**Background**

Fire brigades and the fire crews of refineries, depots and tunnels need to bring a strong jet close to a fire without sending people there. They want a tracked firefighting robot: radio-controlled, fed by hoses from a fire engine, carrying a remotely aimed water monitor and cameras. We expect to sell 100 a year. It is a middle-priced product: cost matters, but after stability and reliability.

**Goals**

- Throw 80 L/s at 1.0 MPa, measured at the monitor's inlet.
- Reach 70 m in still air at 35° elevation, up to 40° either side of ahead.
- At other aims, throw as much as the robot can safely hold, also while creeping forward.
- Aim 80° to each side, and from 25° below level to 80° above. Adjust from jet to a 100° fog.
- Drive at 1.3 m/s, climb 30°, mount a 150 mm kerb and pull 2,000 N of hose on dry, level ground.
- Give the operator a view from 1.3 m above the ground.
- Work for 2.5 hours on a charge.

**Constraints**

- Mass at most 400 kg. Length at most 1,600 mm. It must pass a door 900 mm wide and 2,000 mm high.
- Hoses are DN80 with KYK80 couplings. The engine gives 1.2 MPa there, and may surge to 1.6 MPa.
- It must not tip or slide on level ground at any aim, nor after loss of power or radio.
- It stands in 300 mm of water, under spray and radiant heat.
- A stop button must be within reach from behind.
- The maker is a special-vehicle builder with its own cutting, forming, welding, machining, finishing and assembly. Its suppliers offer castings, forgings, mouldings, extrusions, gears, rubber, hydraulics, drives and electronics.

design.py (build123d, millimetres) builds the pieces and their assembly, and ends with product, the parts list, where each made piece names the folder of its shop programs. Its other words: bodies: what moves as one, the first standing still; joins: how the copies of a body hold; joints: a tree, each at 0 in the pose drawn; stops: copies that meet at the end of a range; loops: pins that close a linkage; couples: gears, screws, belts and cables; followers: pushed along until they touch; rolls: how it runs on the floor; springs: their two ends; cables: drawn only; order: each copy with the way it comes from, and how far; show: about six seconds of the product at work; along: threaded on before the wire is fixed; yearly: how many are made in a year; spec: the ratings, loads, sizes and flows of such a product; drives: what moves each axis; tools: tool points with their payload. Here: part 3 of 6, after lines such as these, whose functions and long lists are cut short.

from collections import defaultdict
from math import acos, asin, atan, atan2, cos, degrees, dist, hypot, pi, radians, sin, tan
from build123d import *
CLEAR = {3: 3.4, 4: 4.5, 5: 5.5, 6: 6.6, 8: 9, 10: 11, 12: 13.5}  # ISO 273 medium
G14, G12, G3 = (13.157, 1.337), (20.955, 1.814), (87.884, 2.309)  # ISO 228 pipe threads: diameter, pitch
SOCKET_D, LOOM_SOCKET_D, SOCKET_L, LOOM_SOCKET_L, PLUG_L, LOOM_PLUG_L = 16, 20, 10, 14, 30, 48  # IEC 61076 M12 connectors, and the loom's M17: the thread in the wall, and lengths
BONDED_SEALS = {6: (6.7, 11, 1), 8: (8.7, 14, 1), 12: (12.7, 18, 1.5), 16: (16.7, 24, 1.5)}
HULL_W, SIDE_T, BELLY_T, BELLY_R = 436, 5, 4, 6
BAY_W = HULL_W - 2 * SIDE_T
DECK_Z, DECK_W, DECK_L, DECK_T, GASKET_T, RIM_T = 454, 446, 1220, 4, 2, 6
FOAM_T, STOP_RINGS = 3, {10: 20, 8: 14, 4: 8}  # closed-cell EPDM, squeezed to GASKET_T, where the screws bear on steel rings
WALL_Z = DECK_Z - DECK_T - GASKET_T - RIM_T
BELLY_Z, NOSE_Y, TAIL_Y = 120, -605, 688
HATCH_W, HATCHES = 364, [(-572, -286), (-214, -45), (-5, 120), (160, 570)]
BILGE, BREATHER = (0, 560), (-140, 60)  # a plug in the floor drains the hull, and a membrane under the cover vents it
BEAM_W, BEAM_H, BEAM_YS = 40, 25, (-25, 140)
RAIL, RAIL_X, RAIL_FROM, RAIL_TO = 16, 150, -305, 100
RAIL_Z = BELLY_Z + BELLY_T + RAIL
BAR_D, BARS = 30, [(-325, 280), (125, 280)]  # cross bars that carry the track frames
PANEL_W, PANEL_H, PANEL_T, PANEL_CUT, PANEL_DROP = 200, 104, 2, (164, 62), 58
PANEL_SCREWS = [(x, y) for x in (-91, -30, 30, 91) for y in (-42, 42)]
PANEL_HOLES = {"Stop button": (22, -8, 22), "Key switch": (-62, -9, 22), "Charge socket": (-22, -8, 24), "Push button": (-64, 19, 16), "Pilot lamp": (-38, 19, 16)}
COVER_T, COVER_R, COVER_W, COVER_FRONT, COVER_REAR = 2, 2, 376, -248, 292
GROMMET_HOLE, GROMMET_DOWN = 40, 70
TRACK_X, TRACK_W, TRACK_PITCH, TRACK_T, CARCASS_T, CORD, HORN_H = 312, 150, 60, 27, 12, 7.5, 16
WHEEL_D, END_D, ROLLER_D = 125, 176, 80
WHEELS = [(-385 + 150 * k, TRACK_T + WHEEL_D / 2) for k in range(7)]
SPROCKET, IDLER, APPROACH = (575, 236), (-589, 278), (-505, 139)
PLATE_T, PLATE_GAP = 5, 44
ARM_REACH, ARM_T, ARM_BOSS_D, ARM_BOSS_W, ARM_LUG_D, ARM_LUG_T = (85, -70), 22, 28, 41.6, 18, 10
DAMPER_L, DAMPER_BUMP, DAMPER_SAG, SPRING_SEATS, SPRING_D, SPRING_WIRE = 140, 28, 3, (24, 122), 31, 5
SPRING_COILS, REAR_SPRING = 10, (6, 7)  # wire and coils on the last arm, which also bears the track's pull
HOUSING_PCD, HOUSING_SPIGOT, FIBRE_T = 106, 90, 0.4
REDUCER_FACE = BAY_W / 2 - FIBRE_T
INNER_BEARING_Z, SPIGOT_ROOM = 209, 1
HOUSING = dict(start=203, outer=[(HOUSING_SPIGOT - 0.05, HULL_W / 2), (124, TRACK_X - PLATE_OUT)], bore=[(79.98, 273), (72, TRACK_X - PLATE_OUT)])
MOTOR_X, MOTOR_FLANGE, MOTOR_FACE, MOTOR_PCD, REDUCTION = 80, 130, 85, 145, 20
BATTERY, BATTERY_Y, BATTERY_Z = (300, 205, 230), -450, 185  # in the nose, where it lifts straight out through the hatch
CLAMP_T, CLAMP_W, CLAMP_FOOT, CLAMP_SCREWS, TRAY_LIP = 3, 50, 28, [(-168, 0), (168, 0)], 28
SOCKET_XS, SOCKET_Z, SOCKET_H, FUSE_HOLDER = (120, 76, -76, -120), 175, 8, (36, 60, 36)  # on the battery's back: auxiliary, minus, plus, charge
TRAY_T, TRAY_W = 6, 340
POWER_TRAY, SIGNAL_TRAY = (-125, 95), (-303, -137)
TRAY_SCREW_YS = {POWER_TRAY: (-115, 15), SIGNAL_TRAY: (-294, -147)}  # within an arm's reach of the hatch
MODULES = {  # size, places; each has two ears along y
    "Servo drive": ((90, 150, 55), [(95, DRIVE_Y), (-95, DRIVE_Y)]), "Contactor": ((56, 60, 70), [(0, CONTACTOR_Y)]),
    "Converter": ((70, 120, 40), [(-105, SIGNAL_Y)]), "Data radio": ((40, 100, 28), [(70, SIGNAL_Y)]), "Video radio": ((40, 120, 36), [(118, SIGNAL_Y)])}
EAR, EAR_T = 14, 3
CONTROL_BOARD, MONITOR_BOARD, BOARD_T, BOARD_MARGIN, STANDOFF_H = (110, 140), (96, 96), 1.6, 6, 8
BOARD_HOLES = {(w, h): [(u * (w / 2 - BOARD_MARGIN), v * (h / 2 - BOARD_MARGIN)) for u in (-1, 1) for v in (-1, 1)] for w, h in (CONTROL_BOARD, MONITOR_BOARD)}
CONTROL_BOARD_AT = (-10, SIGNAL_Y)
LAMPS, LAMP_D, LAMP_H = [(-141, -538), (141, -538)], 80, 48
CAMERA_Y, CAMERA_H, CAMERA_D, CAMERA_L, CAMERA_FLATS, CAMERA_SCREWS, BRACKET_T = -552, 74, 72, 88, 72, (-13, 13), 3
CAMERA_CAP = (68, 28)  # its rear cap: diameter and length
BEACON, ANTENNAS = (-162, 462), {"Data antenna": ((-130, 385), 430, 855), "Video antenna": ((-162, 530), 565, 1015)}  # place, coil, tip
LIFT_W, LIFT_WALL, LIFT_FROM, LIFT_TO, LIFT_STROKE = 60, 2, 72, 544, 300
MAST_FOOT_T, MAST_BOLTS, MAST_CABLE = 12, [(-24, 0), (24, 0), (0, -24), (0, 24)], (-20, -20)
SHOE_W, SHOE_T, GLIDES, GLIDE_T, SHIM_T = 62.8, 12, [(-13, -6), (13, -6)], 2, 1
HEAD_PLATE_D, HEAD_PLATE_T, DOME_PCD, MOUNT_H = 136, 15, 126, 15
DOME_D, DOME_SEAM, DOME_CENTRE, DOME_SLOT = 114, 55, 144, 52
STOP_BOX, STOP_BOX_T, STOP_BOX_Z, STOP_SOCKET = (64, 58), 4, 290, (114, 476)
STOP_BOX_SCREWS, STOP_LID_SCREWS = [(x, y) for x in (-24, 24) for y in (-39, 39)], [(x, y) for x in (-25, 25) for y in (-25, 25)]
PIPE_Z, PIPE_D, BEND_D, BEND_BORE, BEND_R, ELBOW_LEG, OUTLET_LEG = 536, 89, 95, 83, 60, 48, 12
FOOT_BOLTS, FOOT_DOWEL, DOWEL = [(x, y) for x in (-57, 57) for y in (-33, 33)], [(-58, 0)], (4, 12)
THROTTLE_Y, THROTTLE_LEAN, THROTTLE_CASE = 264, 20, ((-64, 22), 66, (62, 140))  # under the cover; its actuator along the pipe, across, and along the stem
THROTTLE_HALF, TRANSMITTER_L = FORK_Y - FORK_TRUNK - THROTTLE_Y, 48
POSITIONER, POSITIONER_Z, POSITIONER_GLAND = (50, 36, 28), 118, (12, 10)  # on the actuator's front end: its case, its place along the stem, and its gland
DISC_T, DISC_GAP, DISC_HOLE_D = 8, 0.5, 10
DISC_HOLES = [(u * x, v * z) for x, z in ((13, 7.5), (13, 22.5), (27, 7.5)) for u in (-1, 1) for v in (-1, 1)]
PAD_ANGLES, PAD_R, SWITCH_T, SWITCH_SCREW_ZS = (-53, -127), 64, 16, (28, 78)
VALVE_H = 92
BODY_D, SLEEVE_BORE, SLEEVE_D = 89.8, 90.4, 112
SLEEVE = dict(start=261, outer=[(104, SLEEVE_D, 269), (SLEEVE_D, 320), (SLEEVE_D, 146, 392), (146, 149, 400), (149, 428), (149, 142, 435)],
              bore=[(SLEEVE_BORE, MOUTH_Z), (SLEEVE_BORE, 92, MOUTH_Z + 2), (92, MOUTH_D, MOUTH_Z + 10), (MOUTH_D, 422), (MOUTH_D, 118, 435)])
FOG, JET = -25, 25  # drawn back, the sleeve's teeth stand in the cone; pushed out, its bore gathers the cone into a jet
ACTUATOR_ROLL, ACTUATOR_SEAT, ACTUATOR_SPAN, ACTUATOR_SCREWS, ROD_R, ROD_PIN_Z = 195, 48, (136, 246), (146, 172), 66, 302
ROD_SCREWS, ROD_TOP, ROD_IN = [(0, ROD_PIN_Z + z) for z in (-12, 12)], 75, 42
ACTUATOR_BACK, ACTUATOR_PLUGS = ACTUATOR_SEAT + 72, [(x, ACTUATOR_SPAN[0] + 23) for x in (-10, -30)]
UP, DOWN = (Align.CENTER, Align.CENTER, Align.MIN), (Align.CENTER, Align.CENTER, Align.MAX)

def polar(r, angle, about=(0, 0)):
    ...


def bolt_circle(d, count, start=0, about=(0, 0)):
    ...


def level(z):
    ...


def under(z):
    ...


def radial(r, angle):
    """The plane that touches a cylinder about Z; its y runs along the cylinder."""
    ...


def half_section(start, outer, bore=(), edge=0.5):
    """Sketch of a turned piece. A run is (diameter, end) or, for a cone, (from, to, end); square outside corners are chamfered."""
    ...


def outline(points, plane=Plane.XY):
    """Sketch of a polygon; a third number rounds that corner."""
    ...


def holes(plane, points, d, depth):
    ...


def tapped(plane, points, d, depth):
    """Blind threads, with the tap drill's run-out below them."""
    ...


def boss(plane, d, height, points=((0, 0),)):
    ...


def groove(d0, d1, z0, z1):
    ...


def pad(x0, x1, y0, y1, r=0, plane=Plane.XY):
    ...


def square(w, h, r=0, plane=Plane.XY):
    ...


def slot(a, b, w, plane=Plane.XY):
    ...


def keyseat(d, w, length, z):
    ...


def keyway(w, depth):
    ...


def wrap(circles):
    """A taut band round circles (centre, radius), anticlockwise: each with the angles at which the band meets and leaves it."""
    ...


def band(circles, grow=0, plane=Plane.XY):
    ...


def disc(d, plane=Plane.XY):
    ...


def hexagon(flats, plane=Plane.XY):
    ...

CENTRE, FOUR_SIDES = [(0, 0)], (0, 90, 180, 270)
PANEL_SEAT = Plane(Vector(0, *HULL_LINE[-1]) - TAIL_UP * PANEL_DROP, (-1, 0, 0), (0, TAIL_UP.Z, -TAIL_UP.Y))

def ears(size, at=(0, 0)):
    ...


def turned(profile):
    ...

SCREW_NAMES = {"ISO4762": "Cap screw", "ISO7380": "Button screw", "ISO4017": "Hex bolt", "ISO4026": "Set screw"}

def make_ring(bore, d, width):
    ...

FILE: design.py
def make_guide_band(bore, d, width):
    with BuildPart() as guide:
        add(make_ring(bore, d, width))
        extrude(slot((-width, -width / 2), (width, 1.5 * width), 2, radial(d / 2, 90)), -4, mode=Mode.SUBTRACT)  # the scarf cut
    return guide.part


def make_circlip(bore, d):
    with BuildPart() as clip:
        add(make_ring(bore, d, 2.5))
        extrude(pad(0, 50, -4, 4), 3, mode=Mode.SUBTRACT)
    return clip.part


def make_gland(d, cable):
    with BuildPart() as gland:
        revolve(half_section(-6, [(d, 15), (d, cable + 2, 19)], edge=0), Axis.Z)
        extrude(hexagon(d + 2), 4)
        extrude(hexagon(d + 2, level(8)), 7)
        Hole(cable / 2 + 0.2)
    return gland.part


def make_bulkhead_socket(d, length, mate):
    """Screws into a wall from behind, so its leads and their plug needn't pass the hole."""
    with BuildPart() as socket:
        revolve(half_section(-8, [(d - 2, 0), (d, length)], [(0, length - 8), (mate, length)], 0.3), Axis.Z)
        extrude(hexagon(d + 3), -3)
    return socket.part


def make_panel_socket():
    with BuildPart() as socket:
        revolve(half_section(-MAST_FOOT_T, [(SOCKET_D, 0), (15, SOCKET_L)], edge=0.3), Axis.Z)
        extrude(hexagon(SOCKET_D + 3), 4)
        holes(level(SOCKET_L), CENTRE, 12, 8)
    return socket.part


def make_loom_plug():
    return turned(dict(start=-7, outer=[(17, 0), (22, 16), (19, 20), (21, 42), (21, 12, LOOM_PLUG_L)]))


def make_breather():
    with BuildPart() as vent:
        revolve(half_section(-6, [(12, 4), (16, 8)], [(6, 4), (0, 8)]), Axis.Z)
        extrude(hexagon(17), 3)
    return vent.part


def make_mast_glide():
    return turned(dict(start=-6, outer=[(5, 0), (10, GLIDE_T)], edge=0.3))


def make_grommet():
    return turned(dict(start=-5, outer=[(48, -COVER_T), (GROMMET_HOLE, 0), (56, 2), (56, 46, 5)], bore=[(34, 2), (34, 40, 5)], edge=0))


def make_standoff():
    with BuildPart() as standoff:
        extrude(hexagon(5.5), STANDOFF_H)
        Cylinder(1.5, 6, align=DOWN)
        holes(level(STANDOFF_H), CENTRE, 3, 6)
    return standoff.part


# ---------------------------------------------------------------- bought: running gear

TRACK_RUN = [(SPROCKET, END_D / 2), (IDLER, END_D / 2), (APPROACH, WHEEL_D / 2), (WHEELS[0], WHEEL_D / 2), (WHEELS[-1], WHEEL_D / 2)]
TRACK_ARCS = wrap(TRACK_RUN)
TRACK_SPANS = [(radians(off - on) * (r + CORD), dist(polar(r, off, c), polar(s, off, e))) for (c, r, on, off), (e, s) in zip(TRACK_ARCS, TRACK_RUN[1:] + TRACK_RUN[:1])]
TRACK_L = sum(map(sum, TRACK_SPANS))
LINKS = round(TRACK_L / TRACK_PITCH)


def on_track(links):
    """The place on the track's inner face so many links from the sprocket; x points outward."""
    s = links * TRACK_L / LINKS
    for (centre, r, on, off), (arc, straight) in zip(TRACK_ARCS, TRACK_SPANS):
        if s <= arc + straight:
            return Pos(*centre) * Rot(0, 0, min(off, on + degrees(s / (r + CORD)))) * Pos(r, max(0, s - arc))
        s -= arc + straight


def make_track():
    half = TRACK_W / 2
    with BuildPart(mode=Mode.PRIVATE) as lug:
        extrude(outline([(6, -21), (TRACK_T, -15), (TRACK_T, 15), (6, 21)]), half, both=True)
        extrude(outline([(6, -half), (15, -half), (24, 20 - half), (TRACK_T, 45 - half), (TRACK_T, half - 45), (24, half - 20), (15, half), (6, half)], Plane.XZ), 30, both=True, mode=Mode.INTERSECT)
        extrude(pad(19, TRACK_T, -22, -7), 14, both=True, mode=Mode.SUBTRACT)
        for z in (12, -27):
            extrude(outline([(7, -17), (7, 17), (-HORN_H, 6), (-HORN_H, -6)], level(z)), 15)  # guide horns
    with BuildPart() as track:
        extrude(band(TRACK_RUN, CARCASS_T), half, both=True)
        extrude(band(TRACK_RUN), half, both=True, mode=Mode.SUBTRACT)
        with Locations(*[on_track(k + 0.5) for k in range(LINKS)]):
            add(lug.part)
        with Locations(*[on_track(k) * Pos(13, 0) for k in range(LINKS)]):
            Box(12, 34, 30)
        with Locations(*[on_track(k) * Pos(5, 0) for k in range(LINKS)]):
            Box(19, 26, 20, mode=Mode.SUBTRACT)  # the sprocket's teeth enter between the steel cores
        split(bisect_by=Plane.ZX)  # the lugs flatten on the ground
    return track.part


def make_damper_body():
    """x runs from the arm's lug to the anchor pin."""
    mouth, piston = SPRING_SEATS[0] + DAMPER_BUMP, SPRING_SEATS[0] + DAMPER_BUMP + 6
    with BuildPart() as body:
        boss(Plane.YZ.offset(mouth), 22, SPRING_SEATS[1] - mouth)
        boss(Plane.YZ.offset(SPRING_SEATS[1]), 37, 4)
        boss(Plane.YZ.offset(SPRING_SEATS[1]), 14, DAMPER_L - SPRING_SEATS[1])
        holes(Plane.YZ.offset(piston), CENTRE, 8.1, 6)
        holes(Plane.YZ.offset(SPRING_SEATS[1] - 4), CENTRE, 17.1, SPRING_SEATS[1] - 4 - piston)
        with Locations((DAMPER_L, 0)):
            Cylinder(9, PLATE_GAP - 0.4)
            Hole(5)
    return body.part


def make_damper_rod():
    piston = SPRING_SEATS[0] + DAMPER_BUMP + 6 + DAMPER_SAG
    with BuildPart() as rod:
        extrude(outline([(-8, -8, 7), (SPRING_SEATS[0] - 3, -8), (SPRING_SEATS[0] - 3, 8), (-8, 8, 7)]), 12, both=True)
        Box(2 * SPRING_SEATS[0] - 8, 20, ARM_LUG_T + 0.6, mode=Mode.SUBTRACT)
        Hole(4.05)
        boss(Plane.YZ.offset(SPRING_SEATS[0] - 3), 37, 3)
        boss(Plane.YZ.offset(SPRING_SEATS[0]), 8, piston - SPRING_SEATS[0])
        boss(Plane.YZ.offset(piston), 17, 20)
    return rod.part


def make_damper_spring(wire=SPRING_WIRE, coils=SPRING_COILS):
    length = SPRING_SEATS[1] - SPRING_SEATS[0] - wire
    with BuildPart() as spring:
        with BuildLine():
            coil = Helix(length / coils, length, SPRING_D / 2, center=(0, 0, SPRING_SEATS[0] + wire / 2))
        sweep(disc(wire, Plane(coil @ 0, z_dir=coil % 0)), is_frenet=True)
    return spring.part


MOTOR_SEAT = Plane((-MOTOR_FACE, 0, MOTOR_X), (0, 1, 0), (1, 0, 0))
MOTOR_BOLTS = bolt_circle(MOTOR_PCD, 4, 45)


def make_reducer():
    wall = REDUCER_FACE
    with BuildPart() as case:
        revolve(half_section(MOTOR_X - 62, [(116, 150), (108, wall - 24), (124, wall)], edge=1), Axis.Z)
        extrude(square(112, 112, 10, MOTOR_SEAT), MOTOR_FACE)
        extrude(square(MOTOR_FLANGE, MOTOR_FLANGE, 10, MOTOR_SEAT), 18)
        holes(level(wall), CENTRE, HOUSING_SPIGOT, wall - HOUSING["start"] + SPIGOT_ROOM)
        holes(level(wall), CENTRE, 60.2, wall - 50)
        holes(level(wall), bolt_circle(HOUSING_PCD, 6), 8, 22)
        holes(MOTOR_SEAT.reverse(), CENTRE, 110, 5)
        holes(MOTOR_SEAT.reverse(), CENTRE, 40.2, MOTOR_FACE - 30.9)
        holes(MOTOR_SEAT.reverse(), CENTRE, 30, MOTOR_FACE)
        holes(MOTOR_SEAT.reverse(), MOTOR_BOLTS, 8, 16)
    return case.part


def make_reducer_gasket():
    """Seals the six bolt holes in the hull's side; drawn as squeezed."""
    with BuildPart() as gasket:
        extrude(disc(124), FIBRE_T)
        holes(level(FIBRE_T), CENTRE, HOUSING_SPIGOT + 0.4, FIBRE_T)
        holes(level(FIBRE_T), bolt_circle(HOUSING_PCD, 6), CLEAR[8], FIBRE_T)
    return gasket.part


def make_reducer_output():
    with BuildPart() as hollow:
        revolve(half_section(50.2, [(60, 207)], [(0, 148), (35, 207)]), Axis.Z)
        extrude(pad(0, 20.8, -5, 5, 0, level(148)), 60, mode=Mode.SUBTRACT)
    return hollow.part


def make_reducer_input():
    with BuildPart() as hub:
        revolve(half_section(6, [(40, MOTOR_FACE - 31)], [(22, 45), (0, MOTOR_FACE - 31)]), Axis.Z)
        extrude(keyway(6, 13.8), 45, mode=Mode.SUBTRACT)
    return hub.part


def make_drive_motor():
    with BuildPart() as motor:
        extrude(square(MOTOR_FLANGE, MOTOR_FLANGE, 10), -12)
        extrude(outline(bolt_circle(136, 8, 22.5)), -170)
        Cylinder(54.98, 4, align=UP)
        holes(level(4), CENTRE, 22.2, 164)
        holes(level(-20), CENTRE, 71, 130)
        holes(level(0), MOTOR_BOLTS, CLEAR[8], 12)
        boss(radial(60, 90), 28, 26, [(0, -140)])  # angled power socket
    return motor.part


def make_motor_rotor():
    with BuildPart() as rotor:
        revolve(half_section(-159.8, [(22, -149.8), (70, -20.2), (22, 45)]), Axis.Z)
        extrude(keyseat(15, 6, 32, 26), 6)  # the motor comes with its key
    return rotor.part


def make_motor_brake():
    return turned(dict(start=-215, outer=[(118, -170)], edge=2))


def make_motor_encoder():
    with BuildPart() as encoder:
        revolve(half_section(-243, [(80, -215)], edge=2), Axis.Z)
        boss(radial(38, 90), 16, 16, [(0, -229)])  # signal socket
    return encoder.part


# ---------------------------------------------------------------- bought: electrics

BATTERY_BACK = radial(BATTERY[1] / 2, 90)
FUSE_SEAT = Plane(BATTERY_BACK.location * Pos(0, SOCKET_Z) * Rot(0, 0, 90))


def make_battery():
    top = BATTERY[2]
    with BuildPart() as battery:
        Box(*BATTERY, align=UP)
        fillet(battery.edges(), 4)
        boss(BATTERY_BACK, 22, SOCKET_H, [(x, SOCKET_Z) for x in SOCKET_XS])  # keyed sockets
        holes(FUSE_SEAT, ears(FUSE_HOLDER), 4, 8)
        for y in (-62, 62):  # two sunk handles
            extrude(pad(-60, 60, y - 30, y + 30, 8, level(top)), -35, mode=Mode.SUBTRACT)
            boss(Plane.YZ.offset(-60), 12, 120, [(y, top - 7)])
    return battery.part


def make_module(w, l, h):
    with BuildPart() as module:
        extrude(square(w, l, 4), h)
        extrude(square(min(w, 40), l + 2 * EAR, 4), EAR_T)
        holes(level(EAR_T), ears((w, l)), CLEAR[4], EAR_T)
        if l > 100:
            with Locations((0, 0, h)), GridLocations(8, 1, int(w // 8) - 1, 1):
                Box(4, l - 60, 12, mode=Mode.SUBTRACT)  # cooling fins
    return module.part


def make_panel_part(name):
    d = PANEL_HOLES[name][2]
    with BuildPart() as part:
        revolve(half_section(-40, [(d - 2, -14), (d, 0), (d + 6, 5), (d - 2, 8)]), Axis.Z)
        if name == "Charge socket":
            Cylinder(d / 2 + 2, 16, align=UP)  # screw cap
    return part.part


LAMP_FACE = Plane((0, -32, LAMP_H), (1, 0, 0), (0, -1, 0))


def make_lamp():
    with BuildPart() as lamp:
        add(turned(dict(start=-60, outer=[(40, 66, -50), (66, 76, -30), (76, -14), (LAMP_D, 0)], bore=[(0, -6), (66, 0)], edge=1.5)).moved(LAMP_FACE.location))
        extrude(square(30, 24, 3), 14)
        Cylinder(4, 16, align=DOWN)
    return lamp.part


def make_lamp_lens():
    with BuildPart() as lens:
        Cylinder(33, 4, align=UP)
        with Locations(*[(*p, 4) for p in CENTRE + bolt_circle(42, 8)]):
            Cone(7, 3, 2.5, align=UP)
    return lens.part


def make_camera():
    """Looks along +z."""
    half = CAMERA_L / 2
    with BuildPart() as camera:
        revolve(half_section(-half - 16, [(16, -half), (CAMERA_CAP[0], CAMERA_CAP[1] - half), (CAMERA_D - 8, half - 24), (CAMERA_D, half)], [(0, half - 8), (50, half - 4), (50, 60, half)], 1), Axis.Z)
        boss(Plane.YZ.offset(-CAMERA_FLATS / 2), 14, CAMERA_FLATS)
        for angle in (0, 180):
            holes(radial(CAMERA_FLATS / 2, angle), CENTRE, 6, 12)
    return camera.part


def make_camera_window():
    with BuildPart() as window:
        Cylinder(25, 2, align=UP)
        boss(level(2), 18, 1.5)
        boss(level(2), 5, 1, bolt_circle(36, 10))  # infrared diodes
    return window.part


def make_beacon():
    return turned(dict(start=-12, outer=[(16, 0), (56, 36), (78, 42)], edge=1))


def make_beacon_lens():
    with BuildPart() as lens:
        revolve(half_section(48, [(76, 120)], [(70, 117), (0, 120)]), Axis.Z)
        for z in range(56, 116, 8):
            groove(74.4, 76, z - 1, z + 1)  # ribs
    return lens.part


def make_beacon_cage():
    with BuildPart() as cage:
        for z in (42, 120):
            revolve(half_section(z, [(82, z + 6)], edge=1), Axis.Z)
        boss(level(47), 2.5, 74, bolt_circle(79, 4, 20))
    return cage.part


def make_antenna_base():
    with BuildPart() as base:
        revolve(half_section(-14, [(16, 0), (20, 55), (20, 11, 65), (11, 125)], edge=1), Axis.Z)
        extrude(hexagon(22), 8)
    return base.part


def make_antenna(name):
    _, coil, tip = ANTENNAS[name]
    return turned(dict(start=125, outer=[(5, coil - 22), (11, coil + 22), (3, tip - 10), (5, tip)], edge=0))


def make_lift_actuator():
    return turned(dict(start=0, outer=[(36, 430)], bore=[(6, 10), (0, 100), (20.1, 430)]))


def make_lift_rod():
    top = LIFT_TO - MAST_FOOT_T
    return turned(dict(start=100, outer=[(20, top)], bore=[(0, top - 18), (8, top)]))


def make_rubber_mount():
    return turned(dict(start=-8, outer=[(4, 0), (10, MOUNT_H)], bore=[(0, MOUNT_H - 7), (4, MOUNT_H)], edge=0))


def sunk_screws(face, points):
    """Heads of the screws that close a bought case."""
    holes(face, points, 6.5, 2.5)
    boss(face.offset(-2.5), 5.5, 2, points)
    for p in points:
        extrude(hexagon(2.5, Plane(face.location * Pos(*p))), -2, mode=Mode.SUBTRACT)


def make_dome_base():
    with BuildPart() as base:
        revolve(half_section(0, [(HEAD_PLATE_D, 6), (DOME_D, DOME_SEAM)], [(0, DOME_SEAM - 20), (60.1, DOME_SEAM)], 1), Axis.Z)
        holes(level(6), bolt_circle(DOME_PCD, 4, 45), CLEAR[4], 6)
        groove(DOME_D - 1.6, DOME_D, DOME_SEAM - 13, DOME_SEAM - 12)  # seam of the base's cover
        for angle in range(30, 390, 60):
            sunk_screws(radial(DOME_D / 2, angle), [(0, 15)])
    return base.part


def dome_ball(r, w):
    with BuildPart() as ball:
        Sphere(r, rotation=(0, 90, 0))
        Box(w, 2 * r + 2, 2 * r + 2, mode=Mode.INTERSECT)
    return ball.part


def make_dome_yoke():
    """The tilt axis is x."""
    r, seam = DOME_D / 2, DOME_SEAM - DOME_CENTRE
    with BuildPart() as yoke:
        revolve(outline([(0, seam - 20), (30, seam - 20), (30, seam + 0.5), (r, seam + 0.5), (r, r, r - 1), (0, r)], Plane.XZ), Axis.Z)
        extrude(slot((0, -22), (0, r), DOME_SLOT, Plane.XZ), r, both=True, mode=Mode.SUBTRACT)
        add(dome_ball(r - 0.5, DOME_SLOT - 0.4), mode=Mode.SUBTRACT)
        holes(Plane.YZ.offset(40), CENTRE, 20.1, 80)
        for angle in (30, 150, 210, 330):
            sunk_screws(radial(r, angle), [(0, -38), (0, -2)])
    return yoke.part


def make_dome_camera():
    with BuildPart() as ball:
        add(dome_ball(DOME_D / 2 - 1, DOME_SLOT - 1))
        boss(Plane.YZ.offset(-39.9), 20, 79.8)
        holes(Plane.XZ.offset(DOME_D / 2), CENTRE, 36, 9)
    return ball.part


def make_limit_switch():
    with BuildPart() as switch:
        extrude(pad(-17, 17, 13, 98, 5), SWITCH_T)
        chamfer(switch.edges().group_by(Axis.Z)[-1], 2)
        holes(level(SWITCH_T), [(0, z) for z in SWITCH_SCREW_ZS], CLEAR[4], SWITCH_T)
        holes(level(SWITCH_T), [(0, z) for z in SWITCH_SCREW_ZS], 8, 4)
    return switch.part


def make_sleeve_actuator():
    z0, z1 = ACTUATOR_SPAN
    back = radial(ACTUATOR_BACK, 0)
    with BuildPart() as case:
        extrude(outline([(ACTUATOR_SEAT, -14), (60, -42, 3), (ACTUATOR_BACK, -42, 4), (ACTUATOR_BACK, 42, 4), (60, 42, 3), (ACTUATOR_SEAT, 14)], level(z0)), z1 - z0)
        holes(level(z1), [(ROD_R, 0)], 14.1, ROD_IN - FOG)
        holes(level(z1), CENTRE, SLEEVE_D + 2, z1 - SLEEVE["start"] - FOG + 2)  # the sleeve draws back in here
        holes(back, [(0, z) for z in ACTUATOR_SCREWS], CLEAR[6], 72)
        holes(back, [(0, z) for z in ACTUATOR_SCREWS], 11, 63)
        with BuildSketch(back.offset(-10)):  # seam of the lid
            add(pad(-43, 43, z0 - 1, z1 + 1))
            add(pad(-41.2, 41.2, z0 + 0.8, z1 - 0.8), mode=Mode.SUBTRACT)
        extrude(amount=1, mode=Mode.SUBTRACT)
        sunk_screws(back, [(x, z) for x in (-33, 33) for z in (z0 + 7, z1 - 7)])
        holes(back, ACTUATOR_PLUGS, 12, 10)  # IEC 61076 M12 sockets for motor and position sensor
    return case.part


def make_lead_plug():
    return turned(dict(start=-7, outer=[(12, 0), (15, 10), (12.5, 13), (14.5, 24), (14.5, 9, PLUG_L)]))


def make_sleeve_rod():
    top = radial(ROD_TOP, 0)
    with BuildPart() as rod:
        boss(level(ACTUATOR_SPAN[1] - ROD_IN), 14, ROD_PIN_Z - ACTUATOR_SPAN[1] + ROD_IN, [(ROD_R, 0)])
        extrude(pad(-10, 10, ROD_PIN_Z - 18, ROD_PIN_Z + 18, 3, top), -32)
        holes(level(ROD_PIN_Z + 20), CENTRE, SLEEVE_D, 40)  # its foot fits the sleeve
        boss(radial(51, 0), 9.95, 8, [(0, ROD_PIN_Z)])
        holes(top, ROD_SCREWS, CLEAR[5], 32)
    return rod.part


# ---------------------------------------------------------------- bought: water fittings

def make_check_valve():
    with BuildPart() as valve:
        revolve(half_section(0, [(102, 14), (96, 40), (102, 55), (G3[0], 73)], [(G3[0], 24), (74, 73)], 1), Axis.Z)
        extrude(pad(-38, 38, 28, 66, 0, Plane.YZ), 2, both=True)  # the two flaps, folded open
    return valve.part


def make_hose_coupling():
    return turned(dict(start=0, outer=[(104, 30), (92, 52), (98, 58), (98, 90, 66)], bore=[(G3[0], 18), (74, 66)], edge=1))  # KYK80


def make_coupling_ring():
    return turned(dict(start=0, outer=[(122, 18)], bore=[(104, 18)], edge=3))


def make_drain_cock():
    with BuildPart() as cock:
        Cylinder(G14[0] / 2, 7, align=DOWN)
        extrude(hexagon(17), 26)
        extrude(pad(8, 20, 4, 24, 2, Plane.YZ), 2, both=True)
    return cock.part


def make_throttle_body():
    """The pipe runs along y and the stem along z."""
    with BuildPart() as body:
        extrude(disc(PIPE_D, Plane.XZ), THROTTLE_HALF, both=True)
        extrude(disc(100, Plane.XZ), 22, both=True)
        Cylinder(18, THROTTLE_CASE[2][0], align=UP)
        extrude(disc(BEND_BORE, Plane.XZ), THROTTLE_HALF, both=True, mode=Mode.SUBTRACT)
        holes(under(-47), CENTRE, 12.1, 120)
    return body.part


def make_throttle_disc():
    """Drawn closed. It has no seat, and a notch at its lowest point lets the whole waterway run out at the fork's drain."""
    face = Plane.XZ.offset(DISC_T / 2)
    with BuildPart() as flap:
        Sphere(BEND_BORE / 2 - DISC_GAP, rotation=(90, 0, 0))
        Box(BEND_D, DISC_T, BEND_D, mode=Mode.INTERSECT)
        holes(face, DISC_HOLES, DISC_HOLE_D, DISC_T)
        holes(face, [polar(BEND_BORE / 2, THROTTLE_LEAN)], DISC_HOLE_D, DISC_T)
        boss(level(-46.9), 12, THROTTLE_CASE[2][0] + 60)
    return flap.part


def make_throttle_actuator():
    span, w, (z0, z1) = THROTTLE_CASE
    with BuildPart() as case:
        extrude(pad(-w / 2, w / 2, *span, 8, level(z0)), z1 - z0)
        chamfer(case.edges().group_by(Axis.Z)[-1], 4)
        holes(under(z0), CENTRE, 12.1, 13.2)
    return case.part


def make_throttle_positioner():
    w, h, depth = POSITIONER
    with BuildPart() as case:
        extrude(square(w, h, 4), depth)
        boss(level(depth), *POSITIONER_GLAND)
    return case.part


def make_transmitter():
    with BuildPart() as sensor:
        revolve(half_section(-12, [(G14[0], 0), (21, 38), (12, TRANSMITTER_L)], [(3, -2), (0, TRANSMITTER_L)]), Axis.Z)
        extrude(hexagon(22), 8)
    return sensor.part


def make_spray_valve():
    with BuildPart() as valve:
        extrude(hexagon(34), VALVE_H)
        boss(radial(0, 0), 46, 44, [(0, VALVE_H / 2)])
        holes(level(VALVE_H), CENTRE, 12, VALVE_H)
        for face in (level(VALVE_H), under(0)):
            holes(face, CENTRE, G12[0], 15)
    return valve.part


def make_valve_coil():
    with BuildPart() as coil:
        revolve(half_section(44, [(50, 104), (18, 114)], edge=2), Axis.Z)
        boss(radial(22, -90), 18, 24, [(0, 78)])
    return coil.part


# ---------------------------------------------------------------- bought: catalogue units

STOP_D = 22  # threaded body in the hole
STOP_COLLAR = 29.5  # collar diameter
STOP_COLLAR_H = 11  # collar height
STOP_HEAD = 40  # mushroom head diameter
STOP_HEAD_H = 19  # head height
STOP_RISE = 39  # head's top above the panel, without a key
STOP_TRAVEL = 5  # travel to the latch
STOP_KEY_D = 0  # lock barrel in the head, 0 for twist release
STOP_PANEL = 2  # panel thickness that it is drawn for
STOP_MAX_PANEL = 5  # thickest panel
STOP_NUT = 29  # fixing ring diameter
STOP_NUT_H = 6  # fixing ring height
STOP_DEEP = 47  # depth behind the panel's front, without solder tabs
STOP_BLOCK_W = 10  # width of one contact block
STOP_BLOCK_L = 38  # length of the contact blocks
STOP_BLOCKS = 2  # contact blocks side by side
STOP_SCREW = 5.5  # head of a terminal screw, turned from behind (0: solder tabs)
STOP_TERM_W = 0  # solder tab's width (0: screw terminals)
STOP_TERM_T = 0  # solder tab's thickness
STOP_TERM_L = 0  # solder tab's length


def make_stop_body():
    with BuildPart() as body:
        Cylinder(STOP_COLLAR / 2, STOP_COLLAR_H, align=(Align.CENTER, Align.CENTER, Align.MIN))
        fillet(body.edges().group_by(Axis.Z)[-1], 1.2)
        Cylinder(STOP_D / 2, STOP_MAX_PANEL + STOP_NUT_H + 2, rotation=(180, 0, 0), align=(Align.CENTER, Align.CENTER, Align.MIN))
        with Locations((0, 0, STOP_COLLAR_H)):
            Cylinder(0.41 * STOP_D + 0.15, 2 * STOP_TRAVEL + 2, mode=Mode.SUBTRACT)  # the head's stem slides here
    return body.part


def make_stop_head():
    with BuildPart() as head:
        with Locations((0, 0, STOP_RISE - STOP_HEAD_H / 2)):
            Cylinder(STOP_HEAD / 2, STOP_HEAD_H)
        fillet(head.edges().group_by(Axis.Z)[-1], 0.5 * STOP_HEAD_H)
        fillet(head.edges().group_by(Axis.Z)[0], 1.5)
        with Locations((0, 0, STOP_COLLAR_H - 0.8)):
            Cylinder(0.41 * STOP_D, STOP_RISE - STOP_COLLAR_H - 2, align=(Align.CENTER, Align.CENTER, Align.MIN))
        if STOP_KEY_D:
            with Locations((0, 0, STOP_RISE - 1)):
                Cylinder(STOP_KEY_D / 2, 5, align=(Align.CENTER, Align.CENTER, Align.MIN))
            with Locations((0, 0, STOP_RISE + 4)):
                Box(2, 0.55 * STOP_KEY_D, 6, mode=Mode.SUBTRACT)  # keyway
        else:
            with BuildSketch(Plane.XY.offset(STOP_RISE)):  # arrows that show the way to turn
                for a in (0, 120, 240):
                    SlotArc(CenterArc((0, 0), 0.19 * STOP_HEAD, a, 60), 0.035 * STOP_HEAD)
                    with Locations(Location((0.19 * STOP_HEAD * cos(radians(a)), 0.19 * STOP_HEAD * sin(radians(a)), 0), (0, 0, a + 30))):
                        RegularPolygon(0.07 * STOP_HEAD, 3)
            extrude(amount=-0.7, mode=Mode.SUBTRACT)
    return head.part


def make_stop_nut():
    with BuildPart() as nut:
        with Locations((0, 0, -STOP_PANEL - STOP_NUT_H / 2)):
            Cylinder(STOP_NUT / 2, STOP_NUT_H)
            with PolarLocations(STOP_NUT / 2, 12):
                Cylinder(0.05 * STOP_NUT, STOP_NUT_H, mode=Mode.SUBTRACT)
            Cylinder(STOP_D / 2, STOP_NUT_H, mode=Mode.SUBTRACT)
    return nut.part

def make_stop_contacts():
    top = -STOP_MAX_PANEL - STOP_NUT_H - 2
    with BuildPart() as contacts:
        with Locations((0, 0, top - 3)):
            Box(STOP_COLLAR, STOP_COLLAR, 6)  # coupling on the body's end
        fillet(contacts.edges().filter_by(Axis.Z), 2)
        with Locations((0, 0, (top - 6 - STOP_DEEP) / 2)):
            with GridLocations(STOP_BLOCK_W, 0, STOP_BLOCKS, 1):
                Box(STOP_BLOCK_W - 0.3, STOP_BLOCK_L, STOP_DEEP + top - 6)
        if STOP_SCREW:
            with GridLocations(STOP_BLOCK_W, STOP_BLOCK_L, STOP_BLOCKS, 2):
                with Locations((0, 0, 8 - STOP_DEEP)):
                    Box(4.5, 12, 4.5, mode=Mode.SUBTRACT)  # the wire goes in at the block's end
            with GridLocations(STOP_BLOCK_W, STOP_BLOCK_L - 10, STOP_BLOCKS, 2):
                with Locations((0, 0, -STOP_DEEP)):
                    Cylinder(STOP_SCREW / 2 + 0.5, 6, mode=Mode.SUBTRACT)
                with Locations((0, 0, 2.2 - STOP_DEEP)):
                    Cylinder(STOP_SCREW / 2, 2.4)  # terminal screw, sunk
                with Locations((0, 0, 1 - STOP_DEEP)):
                    Box(STOP_SCREW, 1, 1.6, mode=Mode.SUBTRACT)
        else:
            with Locations((0, 0, -STOP_DEEP - STOP_TERM_L / 2)):
                with GridLocations(STOP_BLOCK_W, STOP_BLOCK_L - 1.6 * STOP_TERM_W, STOP_BLOCKS, 2):
                    Box(STOP_TERM_W, STOP_TERM_T, STOP_TERM_L)
    return contacts.part


STOP_GLAND = Plane((0, -STOP_BOX[0] / 2, STOP_BOX[1] + STOP_PANEL + 8 - STOP_DEEP), (1, 0, 0), (0, -1, 0))  # in line with the contacts' wire entries


def make_stop_box():
    """z runs from the mast column to the lid."""
    (w, depth), t = STOP_BOX, STOP_BOX_T
    with BuildPart() as box:
        extrude(square(w, w + 2 * EAR, 4), t)
        extrude(square(w, w, 4), depth)
        extrude(square(w - 2 * t, w - 2 * t, 3, level(t)), depth, mode=Mode.SUBTRACT)
        boss(level(t), 10, depth - t, STOP_LID_SCREWS)
        tapped(level(depth), STOP_LID_SCREWS, 4, 7)
        holes(level(t), STOP_BOX_SCREWS, CLEAR[4], t)
        holes(STOP_GLAND, CENTRE, 12, t)
    return box.part


def make_stop_lid():
    with BuildPart() as lid:
        extrude(square(STOP_BOX[0], STOP_BOX[0], 4), STOP_PANEL)
        holes(level(STOP_PANEL), STOP_LID_SCREWS, CLEAR[4], STOP_PANEL)
        holes(level(STOP_PANEL), CENTRE, STOP_D + 0.3, STOP_PANEL)
    return lid.part


KEYLOCK_BEZEL = 30  # bezel diameter
KEYLOCK_RIM = 9  # bezel height above the panel
KEYLOCK_FACE = 19  # diameter of the turning part in the bezel
KEYLOCK_TALL = 42  # highest point above the panel
KEYLOCK_DRAWN = 45  # pointer as drawn, left of upright
KEYLOCK_PANEL = 2  # panel thickness that the nut is drawn for
KEYLOCK_BLOCKS = 1  # contact blocks, side by side
KEYLOCK_DEPTH = 45  # depth behind the panel's front, without wires


def make_keylock_head():
    with BuildPart() as head:
        with Locations((0, 0, KEYLOCK_RIM / 2)):
            Cylinder(KEYLOCK_BEZEL / 2, KEYLOCK_RIM)
        chamfer(head.edges().group_by(Axis.Z)[-1], 1.5)
        with Locations((0, 0, -8)):
            Cylinder(11, 16)  # M22 barrel through the panel
        with Locations((0, 11.5, -0.4 * KEYLOCK_PANEL)):
            Box(3, 2.4, 0.8 * KEYLOCK_PANEL)  # lug that sits in the hole's notch
        with Locations((0, 0, KEYLOCK_RIM / 2 + 1)):
            Cylinder(KEYLOCK_FACE / 2 + 0.15, KEYLOCK_RIM - 2, mode=Mode.SUBTRACT)  # pocket for the turning part
        with Locations((0, 0, -9)):
            Cylinder(8, 14, mode=Mode.SUBTRACT)
        with Locations((0, 9.5, -14.5)):
            Box(3.1, 4, 3, mode=Mode.SUBTRACT)  # notch for the contact carrier
    return head.part


def make_keylock_nut():
    with BuildPart() as nut:
        with Locations((0, 0, -KEYLOCK_PANEL - 2.5)):
            Cylinder(14.3, 5)
            Cylinder(11, 5, mode=Mode.SUBTRACT)
            with PolarLocations(14.6, 12):
                Cylinder(1.2, 5, mode=Mode.SUBTRACT)  # grips for the ring spanner
    return nut.part


def make_keylock_lock():
    with BuildPart() as lock:
        with Locations((0, 0, KEYLOCK_RIM / 2 + 1.75)):
            Cylinder(KEYLOCK_FACE / 2, KEYLOCK_RIM - 0.5)
        chamfer(lock.edges().group_by(Axis.Z)[-1], 0.6)
        with Locations((0, 0, (KEYLOCK_RIM + KEYLOCK_TALL) / 2 - 6)):
            Box(2, 8, KEYLOCK_TALL - KEYLOCK_RIM - 12)  # the key's blade
        with BuildSketch(Plane.YZ):
            with Locations((0, KEYLOCK_TALL - 10)):
                RectangleRounded(24, 20, 7)
            with Locations((0, KEYLOCK_TALL - 5)):
                Circle(2.5, mode=Mode.SUBTRACT)  # for a key ring
        extrude(amount=1, both=True)
    return lock.part.rotate(Axis.Z, KEYLOCK_DRAWN)


def make_keylock_contacts():
    deep = KEYLOCK_DEPTH - 20
    with BuildPart() as block:
        with Locations((0, 0, -16)):
            Box(30, 34, 8)  # carrier, clamped on the barrel
        with Locations((0, 0, -14)):
            Cylinder(11.05, 4, mode=Mode.SUBTRACT)
        with Locations((0, 10, -14.6)):
            Box(3, 3.5, 2.8)  # nose that sits in the barrel's notch
        with Locations((0, 0, -20 - deep / 2)):
            with GridLocations(20, 1, KEYLOCK_BLOCKS, 1):
                Box(9.8, 40, deep)
        with Locations((0, 0, -KEYLOCK_DEPTH)):
            with GridLocations(20, 30, KEYLOCK_BLOCKS, 2):
                Cylinder(3.3, 8, mode=Mode.SUBTRACT)
        with Locations((0, 0, -KEYLOCK_DEPTH + 3)):
            with GridLocations(20, 30, KEYLOCK_BLOCKS, 2):
                Cylinder(2.9, 2)  # terminal screws
                with Locations((0, 0, -1)):
                    Box(5, 0.8, 1.2, mode=Mode.SUBTRACT)
        with Locations((0, 0, -KEYLOCK_DEPTH + 8)):
            with GridLocations(20, 40, KEYLOCK_BLOCKS, 2):
                Box(5, 8, 4, mode=Mode.SUBTRACT)  # wire entries
    return block.part


START_BARREL = 16  # barrel thread, major diameter
START_HEAD = 18  # head diameter
START_HEAD_H = 2  # head height
START_BUTTON = 12  # button diameter
START_RAISE = 0.3  # how far the button stands above the head
START_TRAVEL = 2.5  # button travel
START_THREAD_L = 15  # threaded length behind the panel's front
START_DEPTH = 26  # depth behind the panel's front, without the tabs
START_TABS = [[-4.0, 0], [0, 0], [4.0, 0]]  # tabs' places, x and y
START_TAB_L = 7  # tab length
START_NUT = 18  # nut across flats
START_PANEL = 2  # panel thickness for which the nut is drawn
START_RING = []  # diameter of the light ring, on lit sizes


def make_start_body():
    with BuildPart() as body:
        with Locations((0, 0, START_HEAD_H / 2)):
            Cylinder(START_HEAD / 2, START_HEAD_H)
        chamfer(body.edges().sort_by(Axis.Z)[-1], 0.8)
        with Locations((0, 0, -START_THREAD_L / 2)):
            Cylinder(START_BARREL / 2, START_THREAD_L)
        with Locations((0, 0, -START_DEPTH / 2)):
            Cylinder(START_BARREL / 2 - 1, START_DEPTH)  # plastic switch block
        with Locations(*[(x, y, -START_DEPTH - START_TAB_L / 2) for x, y in START_TABS]):
            Box(0.5, 2.2 if START_BARREL < 14 else 2.8, START_TAB_L)
        with Locations(*[Location((x, y, -START_DEPTH - START_TAB_L + 2), (0, 90, 0)) for x, y in START_TABS]):
            Cylinder(0.6, 1, mode=Mode.SUBTRACT)
        for ring in START_RING:  # light ring round the button
            with Locations((0, 0, START_HEAD_H)):
                Cylinder(ring / 2, 0.5, mode=Mode.SUBTRACT)
        with Locations((0, 0, START_HEAD_H - 2.6 - START_TRAVEL)):
            Cylinder(START_BUTTON / 2 + 0.1, 9, align=(Align.CENTER, Align.CENTER, Align.MIN), mode=Mode.SUBTRACT)
    return body.part


def make_start_button():
    with BuildPart() as button:
        with Locations((0, 0, START_HEAD_H - 2.5)):
            Cylinder(START_BUTTON / 2, 2.5 + START_RAISE, align=(Align.CENTER, Align.CENTER, Align.MIN))
        fillet(button.edges().sort_by(Axis.Z)[-1], 0.25)
    return button.part


def make_start_nut():
    with BuildPart() as nut:
        with BuildSketch(Plane.XY.offset(-START_PANEL)):
            RegularPolygon(START_NUT / 2, 6, major_radius=False)
            Circle(START_BARREL / 2 + 0.04, mode=Mode.SUBTRACT)
        extrude(amount=-3)
    return nut.part


AIM_D = 42  # gearbox diameter
AIM_MOTOR = 41.8  # motor diameter
AIM_GEAR = 50  # gearbox length, longer with each stage
AIM_CAN = 67  # motor length behind it
AIM_ENC = 14  # encoder's length behind the motor, without its plug; 0 without one
AIM_SHAFT = 8  # shaft diameter
AIM_FLAT = 7  # shaft thickness at the flat
AIM_CUT = 16  # length of the flat
AIM_E = 22  # shaft length from the front face
AIM_BOSS = 25  # centring boss diameter
AIM_BH = 2.5  # centring boss height
AIM_PCD = 32  # bolt circle
AIM_N = 4  # tapped holes
AIM_MS = 4  # thread of the holes
AIM_DEEP = 8  # depth of the holes


def make_aim_gearbox():
    with BuildPart() as box:
        with Locations((0, 0, -AIM_GEAR / 2)):
            Cylinder(AIM_D / 2, AIM_GEAR)
        chamfer(box.edges(), 0.4)
        with BuildSketch(Plane.XY.offset(-AIM_DEEP - 1), Plane.XY.offset(2 - AIM_GEAR)):
            Circle(AIM_D / 2)
            Circle(AIM_D / 2 - 0.4, mode=Mode.SUBTRACT)
        extrude(amount=0.5, mode=Mode.SUBTRACT)  # joints of front cover, ring gear and motor flange
        with Locations((0, 0, AIM_BH / 2)):
            Cylinder(AIM_BOSS / 2, AIM_BH)
        with PolarLocations(AIM_PCD / 2, AIM_N, 45):
            Cylinder(AIM_MS / 2, 2 * AIM_DEEP, mode=Mode.SUBTRACT)
        Cylinder(AIM_SHAFT / 2 + 0.1, 2 * AIM_DEEP, mode=Mode.SUBTRACT)
    return box.part


def make_aim_motor():
    end = -AIM_GEAR - AIM_CAN
    with BuildPart() as motor:
        with Locations((0, 0, end + AIM_CAN / 2)):
            Cylinder(AIM_MOTOR / 2, AIM_CAN)
        fillet(motor.edges().group_by(Axis.Z)[0], AIM_MOTOR * 0.03)
        with Locations((0, 0, end + AIM_CAN * 0.45)):
            Cylinder(AIM_MOTOR / 2 + 0.08, AIM_CAN * 0.6)  # flux ring rolled round the can
        if AIM_ENC:
            with Locations((0, 0, end - AIM_ENC / 2)):
                Cylinder(AIM_MOTOR * 0.45, AIM_ENC)  # encoder under its cap
            with Locations((0, -AIM_MOTOR * 0.2, end - AIM_ENC - 2)):
                Box(15, 5, 5)  # six-way plug
            with Locations((0, -AIM_MOTOR * 0.2, end - AIM_ENC - 3)):
                Box(13, 3.6, 4, mode=Mode.SUBTRACT)
        else:
            with Locations((0, 0, end - 1)):
                Cylinder(AIM_MOTOR * 0.16, 2)  # rear bearing
            with Locations((AIM_MOTOR * 0.33, 0, end - 2.5), (-AIM_MOTOR * 0.33, 0, end - 2.5)):
                Box(0.5, AIM_MOTOR * 0.09, 7)  # terminals
    return motor.part


def make_aim_shaft():
    with BuildPart() as shaft:
        with Locations((0, 0, (AIM_E - AIM_DEEP) / 2)):
            Cylinder(AIM_SHAFT / 2, AIM_E + AIM_DEEP)
        chamfer(shaft.edges().group_by(Axis.Z)[-1], 0.4)
        with Locations((AIM_FLAT, 0, AIM_E - AIM_CUT / 2)):
            Box(AIM_SHAFT, AIM_SHAFT, AIM_CUT, mode=Mode.SUBTRACT)  # the flat
    return shaft.part


GAUGE_D = 62  # outside diameter of the case
GAUGE_DEPTH = 27.5  # depth of the case
GAUGE_TD = 13.16  # thread diameter
GAUGE_PITCH = 1.337  # thread pitch
GAUGE_TL = 13  # length of the stud with its tip
GAUGE_TIP = 2  # length of the tip that centres the washer
GAUGE_TIPD = 5  # diameter of the tip
GAUGE_SW = 14  # across the spanner flats
GAUGE_NECK = 8  # from the thread's shoulder to the back of the case
GAUGE_REST = 135  # pointer at zero, anticlockwise from the top


def make_gauge_stem():
    down, up = (Align.CENTER, Align.CENTER, Align.MAX), (Align.CENTER, Align.CENTER, Align.MIN)
    with BuildPart() as stem:
        Box(GAUGE_SW, GAUGE_SW, GAUGE_NECK, align=up)  # the spanner flats
        Cylinder(GAUGE_TD / 2, GAUGE_TL - GAUGE_TIP, align=down)
        chamfer(stem.edges().group_by(Axis.Z)[0], GAUGE_PITCH / 2)
        Cylinder(GAUGE_TIPD / 2, GAUGE_TL, align=down)
        Cylinder(GAUGE_TIPD / 4, GAUGE_TL + 2, align=down, mode=Mode.SUBTRACT)
    return stem.part


def make_gauge_case():
    up = (Align.CENTER, Align.CENTER, Align.MIN)
    with BuildPart() as case:
        with Locations((0, 0, GAUGE_NECK)):
            Cylinder(GAUGE_D / 2 - 1, GAUGE_DEPTH, align=up)
        fillet(case.edges().group_by(Axis.Z)[0], 2)
        with Locations((0, 0, GAUGE_NECK + GAUGE_DEPTH - 6)):
            Cylinder(GAUGE_D / 2, 6, align=up)  # the ring that holds the window
        fillet(case.edges().group_by(Axis.Z)[-1], 0.9)
        with Locations((0, 0, GAUGE_NECK + GAUGE_DEPTH - 5)):
            Cylinder(GAUGE_D / 2 - 2.5, 5, align=up, mode=Mode.SUBTRACT)
        boss(radial(GAUGE_D / 2 - 2, -90), 9, 2.5, [(0, GAUGE_NECK + 11)])  # the filling plug
    return case.part


def make_gauge_dial():
    with BuildPart() as dial:
        with BuildSketch(Plane.XY.offset(GAUGE_NECK + GAUGE_DEPTH - 5)):
            Circle(GAUGE_D / 2 - 2.6)
            with PolarLocations(GAUGE_D * 0.385, 51, -45, 270, endpoint=True):
                Rectangle(GAUGE_D * 0.03, GAUGE_D * 0.005, mode=Mode.SUBTRACT)  # the printed scale, cut through to show
            with PolarLocations(GAUGE_D * 0.37, 11, -45, 270, endpoint=True):
                Rectangle(GAUGE_D * 0.06, GAUGE_D * 0.012, mode=Mode.SUBTRACT)
        extrude(amount=0.5)
    return dial.part


def make_gauge_pointer():
    with BuildPart() as pointer:
        with BuildSketch(Plane.XY.offset(GAUGE_NECK + GAUGE_DEPTH - 4.3)):
            Circle(GAUGE_D * 0.05)
            with Locations(Location((0, 0, 0), (0, 0, GAUGE_REST))):
                Polygon((-GAUGE_D * 0.025, -GAUGE_D * 0.13), (GAUGE_D * 0.025, -GAUGE_D * 0.13), (GAUGE_D * 0.004, GAUGE_D * 0.36), (-GAUGE_D * 0.004, GAUGE_D * 0.36), align=None)
        extrude(amount=0.5)
    return pointer.part


GEAR_B = 6  # width
GEAR_H = 6  # height
GEAR_L = 20  # length over the round ends
GEAR_CHAMFER = 0.3  # chamfer of the long edges


def make_gear_key():
    with BuildPart() as key:
        with BuildSketch():
            SlotOverall(GEAR_L, GEAR_B)
        extrude(amount=GEAR_H)
        chamfer(key.faces().sort_by(Axis.Z)[0].edges() + key.faces().sort_by(Axis.Z)[-1].edges(), GEAR_CHAMFER)
    return key.part


NIPPLE_D = 6  # thread, major diameter
NIPPLE_DEEP = 5.5  # length of the thread
NIPPLE_AF = 7  # hexagon, across flats
NIPPLE_BODY = 3  # height of the hexagon
NIPPLE_HEAD = 6.5  # diameter of the head's bead, which the coupler grips


def make_grease_nipple():
    with BuildPart() as nipple:
        revolve(half_section(-NIPPLE_DEEP, [(NIPPLE_D, NIPPLE_BODY), (NIPPLE_D, 4.9, 4.4), (4.9, 5.8), (4.9, NIPPLE_HEAD, 6.8), (NIPPLE_HEAD, 7.9), (NIPPLE_HEAD, 3.2, 10.5)], [(2.5, NIPPLE_BODY), (0, 10.5)]), Axis.Z)
        extrude(hexagon(NIPPLE_AF), NIPPLE_BODY)
    return nipple.part


# ---------------------------------------------------------------- where each copy sits, in the order of assembly
# Every screw has a precoated thread that locks and seals it; pipe threads and the swivel rings are made up with anaerobic sealant.

PLACES, BODIES, SCREWS = defaultdict(list), defaultdict(list, hull=[]), {}
JOINS, JOINTS, COUPLES, FOLLOWERS, LOOPS, STOPS, SPRINGS, DRIVES, CABLES, ORDER = ([] for _ in range(10))
X, Y, Z = Vector(1, 0, 0), Vector(0, 1, 0), Vector(0, 0, 1)
OVER = Rot(180, 0, 0)


def fit(piece, place, body="hull"):
    """Places a copy and gives its name."""
    PLACES[piece].append(place)
    BODIES[body].append(f"{piece}-{len(PLACES[piece])}")
    return BODIES[body][-1]


def point(place, *local):
    return list((place * Pos(*local or (0, 0, 0))).position)


def way(place, local=Z):
    return (place * Pos(local)).position - place.position


def put(copies, toward, travel=80, **more):
    return {"put": [copies] if isinstance(copies, str) else list(copies), "from": list(toward), "travel": travel, **more}


def under_nozzle(copies, lift=160):
    """The way in from the front, over the deck and then down."""
    return {"put": copies, "path": [[0, 0, lift], [0, -500, 0]]}


def group(name, first, *steps):
    ORDER.append({"group": name, "steps": [{"put": [first] if isinstance(first, str) else first}, *steps]})
    return "@" + name


def join(copies, to, how):
    JOINS.extend([copy, to, how] for copy in ([copies] if isinstance(copies, str) else copies))


def screws(standard, d, length, face, points=CENTRE, body="hull"):
    """Screws whose heads bear on a face; gives the step that drives them."""
    name = f"{SCREW_NAMES[standard]} M{d}x{length}"
    SCREWS[name] = (standard, d, length)
    return put([fit(name, face * Pos(*p), body) for p in points], way(face), length + 5)


def joint(name, kind, on, place, axis=Z, **more):
    JOINTS.append({"name": name, "type": kind, "on": on, "moves": name, "at": point(place), "axis": list(way(place, axis)), **more})
    return name


def bearing(size, place, outer_body, inner_body):
    return [fit(f"Bearing {size} outer", place, outer_body), fit(f"Bearing {size} inner", place, inner_body)]


def gasket_steps(piece, seat, size, points, body="hull"):
    """A foam gasket, drawn at its free thickness, and the rings that stop its squeeze."""
    return [put(fit(piece, seat * Pos(0, 0, (GASKET_T - FOAM_T) / 2), body), way(seat)), put([fit(f"Gasket stop M{size}", seat * Pos(*p), body) for p in points], way(seat), 10)]


def on_seal(size, seat, body="hull"):
    """Gives the step that lays a bonded seal on a face, and the seat on top of it."""
    return put(fit(f"Bonded seal M{size}", seat, body), way(seat), 10), seat * Pos(0, 0, BONDED_SEALS[size][2])


def connector(back, loom=False, body="hull"):
    """The steps that screw a socket into the back of a wall, and its plug in from outside."""
    socket, plug, length = ("Loom socket", "Loom plug", LOOM_SOCKET_L) if loom else ("Bulkhead socket", "Lead plug", SOCKET_L)
    return [put(fit(socket, back, body), -way(back), length + 2), put(fit(plug, back * Pos(0, 0, length), body), way(back), 10)]


def panel_connector(face, body="hull"):
    return [put(fit("Panel socket", face, body), way(face), 15), put(fit("Lead plug", face * Pos(0, 0, SOCKET_L), body), way(face), 10)]


def dowel(face, points, into, body="hull"):
    pin = fit("Dowel 4x12", face * Pos(*points[0], -DOWEL[1] / 2), body)
    join(pin, into, "press")
    return put(pin, way(face), 20)


def side_view(x, at=(0, 0), out=1):
    return Plane((x, *at), Y, X * out).location


BATTERY_SEAT = Pos(0, BATTERY_Y, BATTERY_Z)


def weld_hull():
    belly = fit("Belly", Location())
    sides = [fit("Hull side", side_view(x)) for x in (BAY_W / 2, -HULL_W / 2)]
    rails = [fit("Floor rail", Pos(x, 0, RAIL_Z - RAIL / 2)) for x in (RAIL_X, -RAIL_X)]
    bars = [fit("Cross bar", side_view(0, at)) for at in BARS]
    beams = [fit("Deck beam", Pos(0, y, WALL_Z - BEAM_H / 2)) for y in BEAM_YS]
    rim, lug = fit("Hull rim", Pos(0, 0, WALL_Z)), fit("Tow lug", side_view(0))
    shelf, nuts = fit("Battery tray", BATTERY_SEAT), [fit("Clinch nut M6", BATTERY_SEAT * Pos(*at, -CLAMP_T) * OVER) for at in CLAMP_SCREWS]
    join(nuts, shelf, "press")
    join([*sides, *rails, rim, lug], belly, "weld")  # MIG, sealed all round
    for side in sides:
        join([*bars, *beams, rim, shelf], side, "weld")
    join(beams, rim, "weld")
    seal, seat = on_seal(12, Pos(*BILGE, BELLY_Z) * OVER)
    ORDER.extend([{"put": [belly]}, put(rails, Z, 400), put(sides[0], X), put(sides[1], -X), put(group("battery tray", shelf, put(nuts, -Z)), Z, 300), put(bars, X, 600), put(beams, Z), put(rim, Z), put(lug, Y),
                  seal, put(fit("Bilge plug", seat), -Z, 20)])


def fit_electrics():
    """Both trays pass over the front cross bar and through the hatch."""
    floor, top = Pos(0, 0, RAIL_Z), Pos(0, 0, RAIL_Z + TRAY_T)
    for piece, span in (("Power tray", POWER_TRAY), ("Signal tray", SIGNAL_TRAY)):
        plate, steps = fit(piece, floor), []
        for name, (size, places) in MODULES.items():
            for at in (p for p in places if span[0] < p[1] < span[1]):
                steps += [put(fit(name, top * Pos(*at)), Z), screws("ISO4762", 4, 8, top * Pos(0, 0, EAR_T), ears(size, at))]
        if span == SIGNAL_TRAY:
            steps += board_steps("Control board", CONTROL_BOARD, top * Pos(*CONTROL_BOARD_AT), "hull")
        path = [[0, 0, BARS[0][1] + BAR_D - RAIL_Z], [0, (sum(HATCHES[0]) - sum(span)) / 2, 0], [0, 0, 300]]
        ORDER.extend([{"put": [group(piece.lower(), plate, *steps)], "path": path}, screws("ISO4762", 6, 16, top, [(x, y) for x in (-RAIL_X, RAIL_X) for y in TRAY_SCREW_YS[span]])])


def fit_battery():
    battery = group("battery", fit("Battery", BATTERY_SEAT), put(fit("Fuse holder", BATTERY_SEAT * FUSE_SEAT.location), Y), screws("ISO4762", 4, 8, BATTERY_SEAT * FUSE_SEAT.offset(EAR_T).location, ears(FUSE_HOLDER)))
    clamp, foam = fit("Battery clamp", BATTERY_SEAT), fit("Battery pad", BATTERY_SEAT * Pos(0, 0, BATTERY[2] + GASKET_T - FOAM_T))
    join(foam, clamp, "glue")  # self-adhesive
    ORDER.extend([*[under_nozzle([unit], DECK_Z - BATTERY_Z + 20) for unit in (battery, group("battery clamp", clamp, put(foam, -Z, 250)))], screws("ISO4762", 6, 12, BATTERY_SEAT * Pos(0, 0, CLAMP_T), CLAMP_SCREWS)])


def board_steps(piece, size, floor, body):
    return [put([fit("Standoff", floor * Pos(*p), body) for p in BOARD_HOLES[size]], way(floor)), put(fit(piece, floor * Pos(0, 0, STANDOFF_H), body), way(floor)),
            screws("ISO4762", 3, 6, floor * Pos(0, 0, STANDOFF_H + BOARD_T), BOARD_HOLES[size], body)]


PANEL_FACE = PANEL_SEAT.offset(GASKET_T + PANEL_T).location
PANEL_UNITS = {"Pilot lamp": ["Panel nut M16"], "Charge socket": ["Panel nut M24"], "Push button": ["Button nut"], "Stop button": ["Stop nut", "Stop contacts"], "Key switch": ["Key switch nut", "Key contacts"]}
PANEL_MOVES = {"Stop button": ("Stop head", "slide", STOP_TRAVEL), "Key switch": ("Key lock", "hinge", 90), "Push button": ("Button cap", "slide", START_TRAVEL)}


def fit_tail_panel():
    out = PANEL_SEAT.z_dir
    panel, steps = fit("Switch panel", PANEL_SEAT.offset(GASKET_T).location), []
    for name, behind in PANEL_UNITS.items():
        place = PANEL_FACE * Pos(*PANEL_HOLES[name][:2])
        front = [fit(name, place)]
        if name in PANEL_MOVES:
            piece, kind, travel = PANEL_MOVES[name]  # the stop latches and the key has a detent; the push button springs back
            front.append(fit(piece, place, joint(name.lower(), kind, "hull", place, -Z, range=[0, travel], holds_by=[f"{piece}-1", front[0]])))
        steps += [put(front, out), *[put(fit(piece, place * Pos(0, 0, -PANEL_T) * OVER if "Panel nut" in piece else place), -out) for piece in behind]]
    ORDER.extend([*gasket_steps("Panel gasket", PANEL_SEAT.location, 4, PANEL_SCREWS), put(group("tail panel", panel, *steps), out), screws("ISO7380", 4, 8, PANEL_FACE, PANEL_SCREWS)])
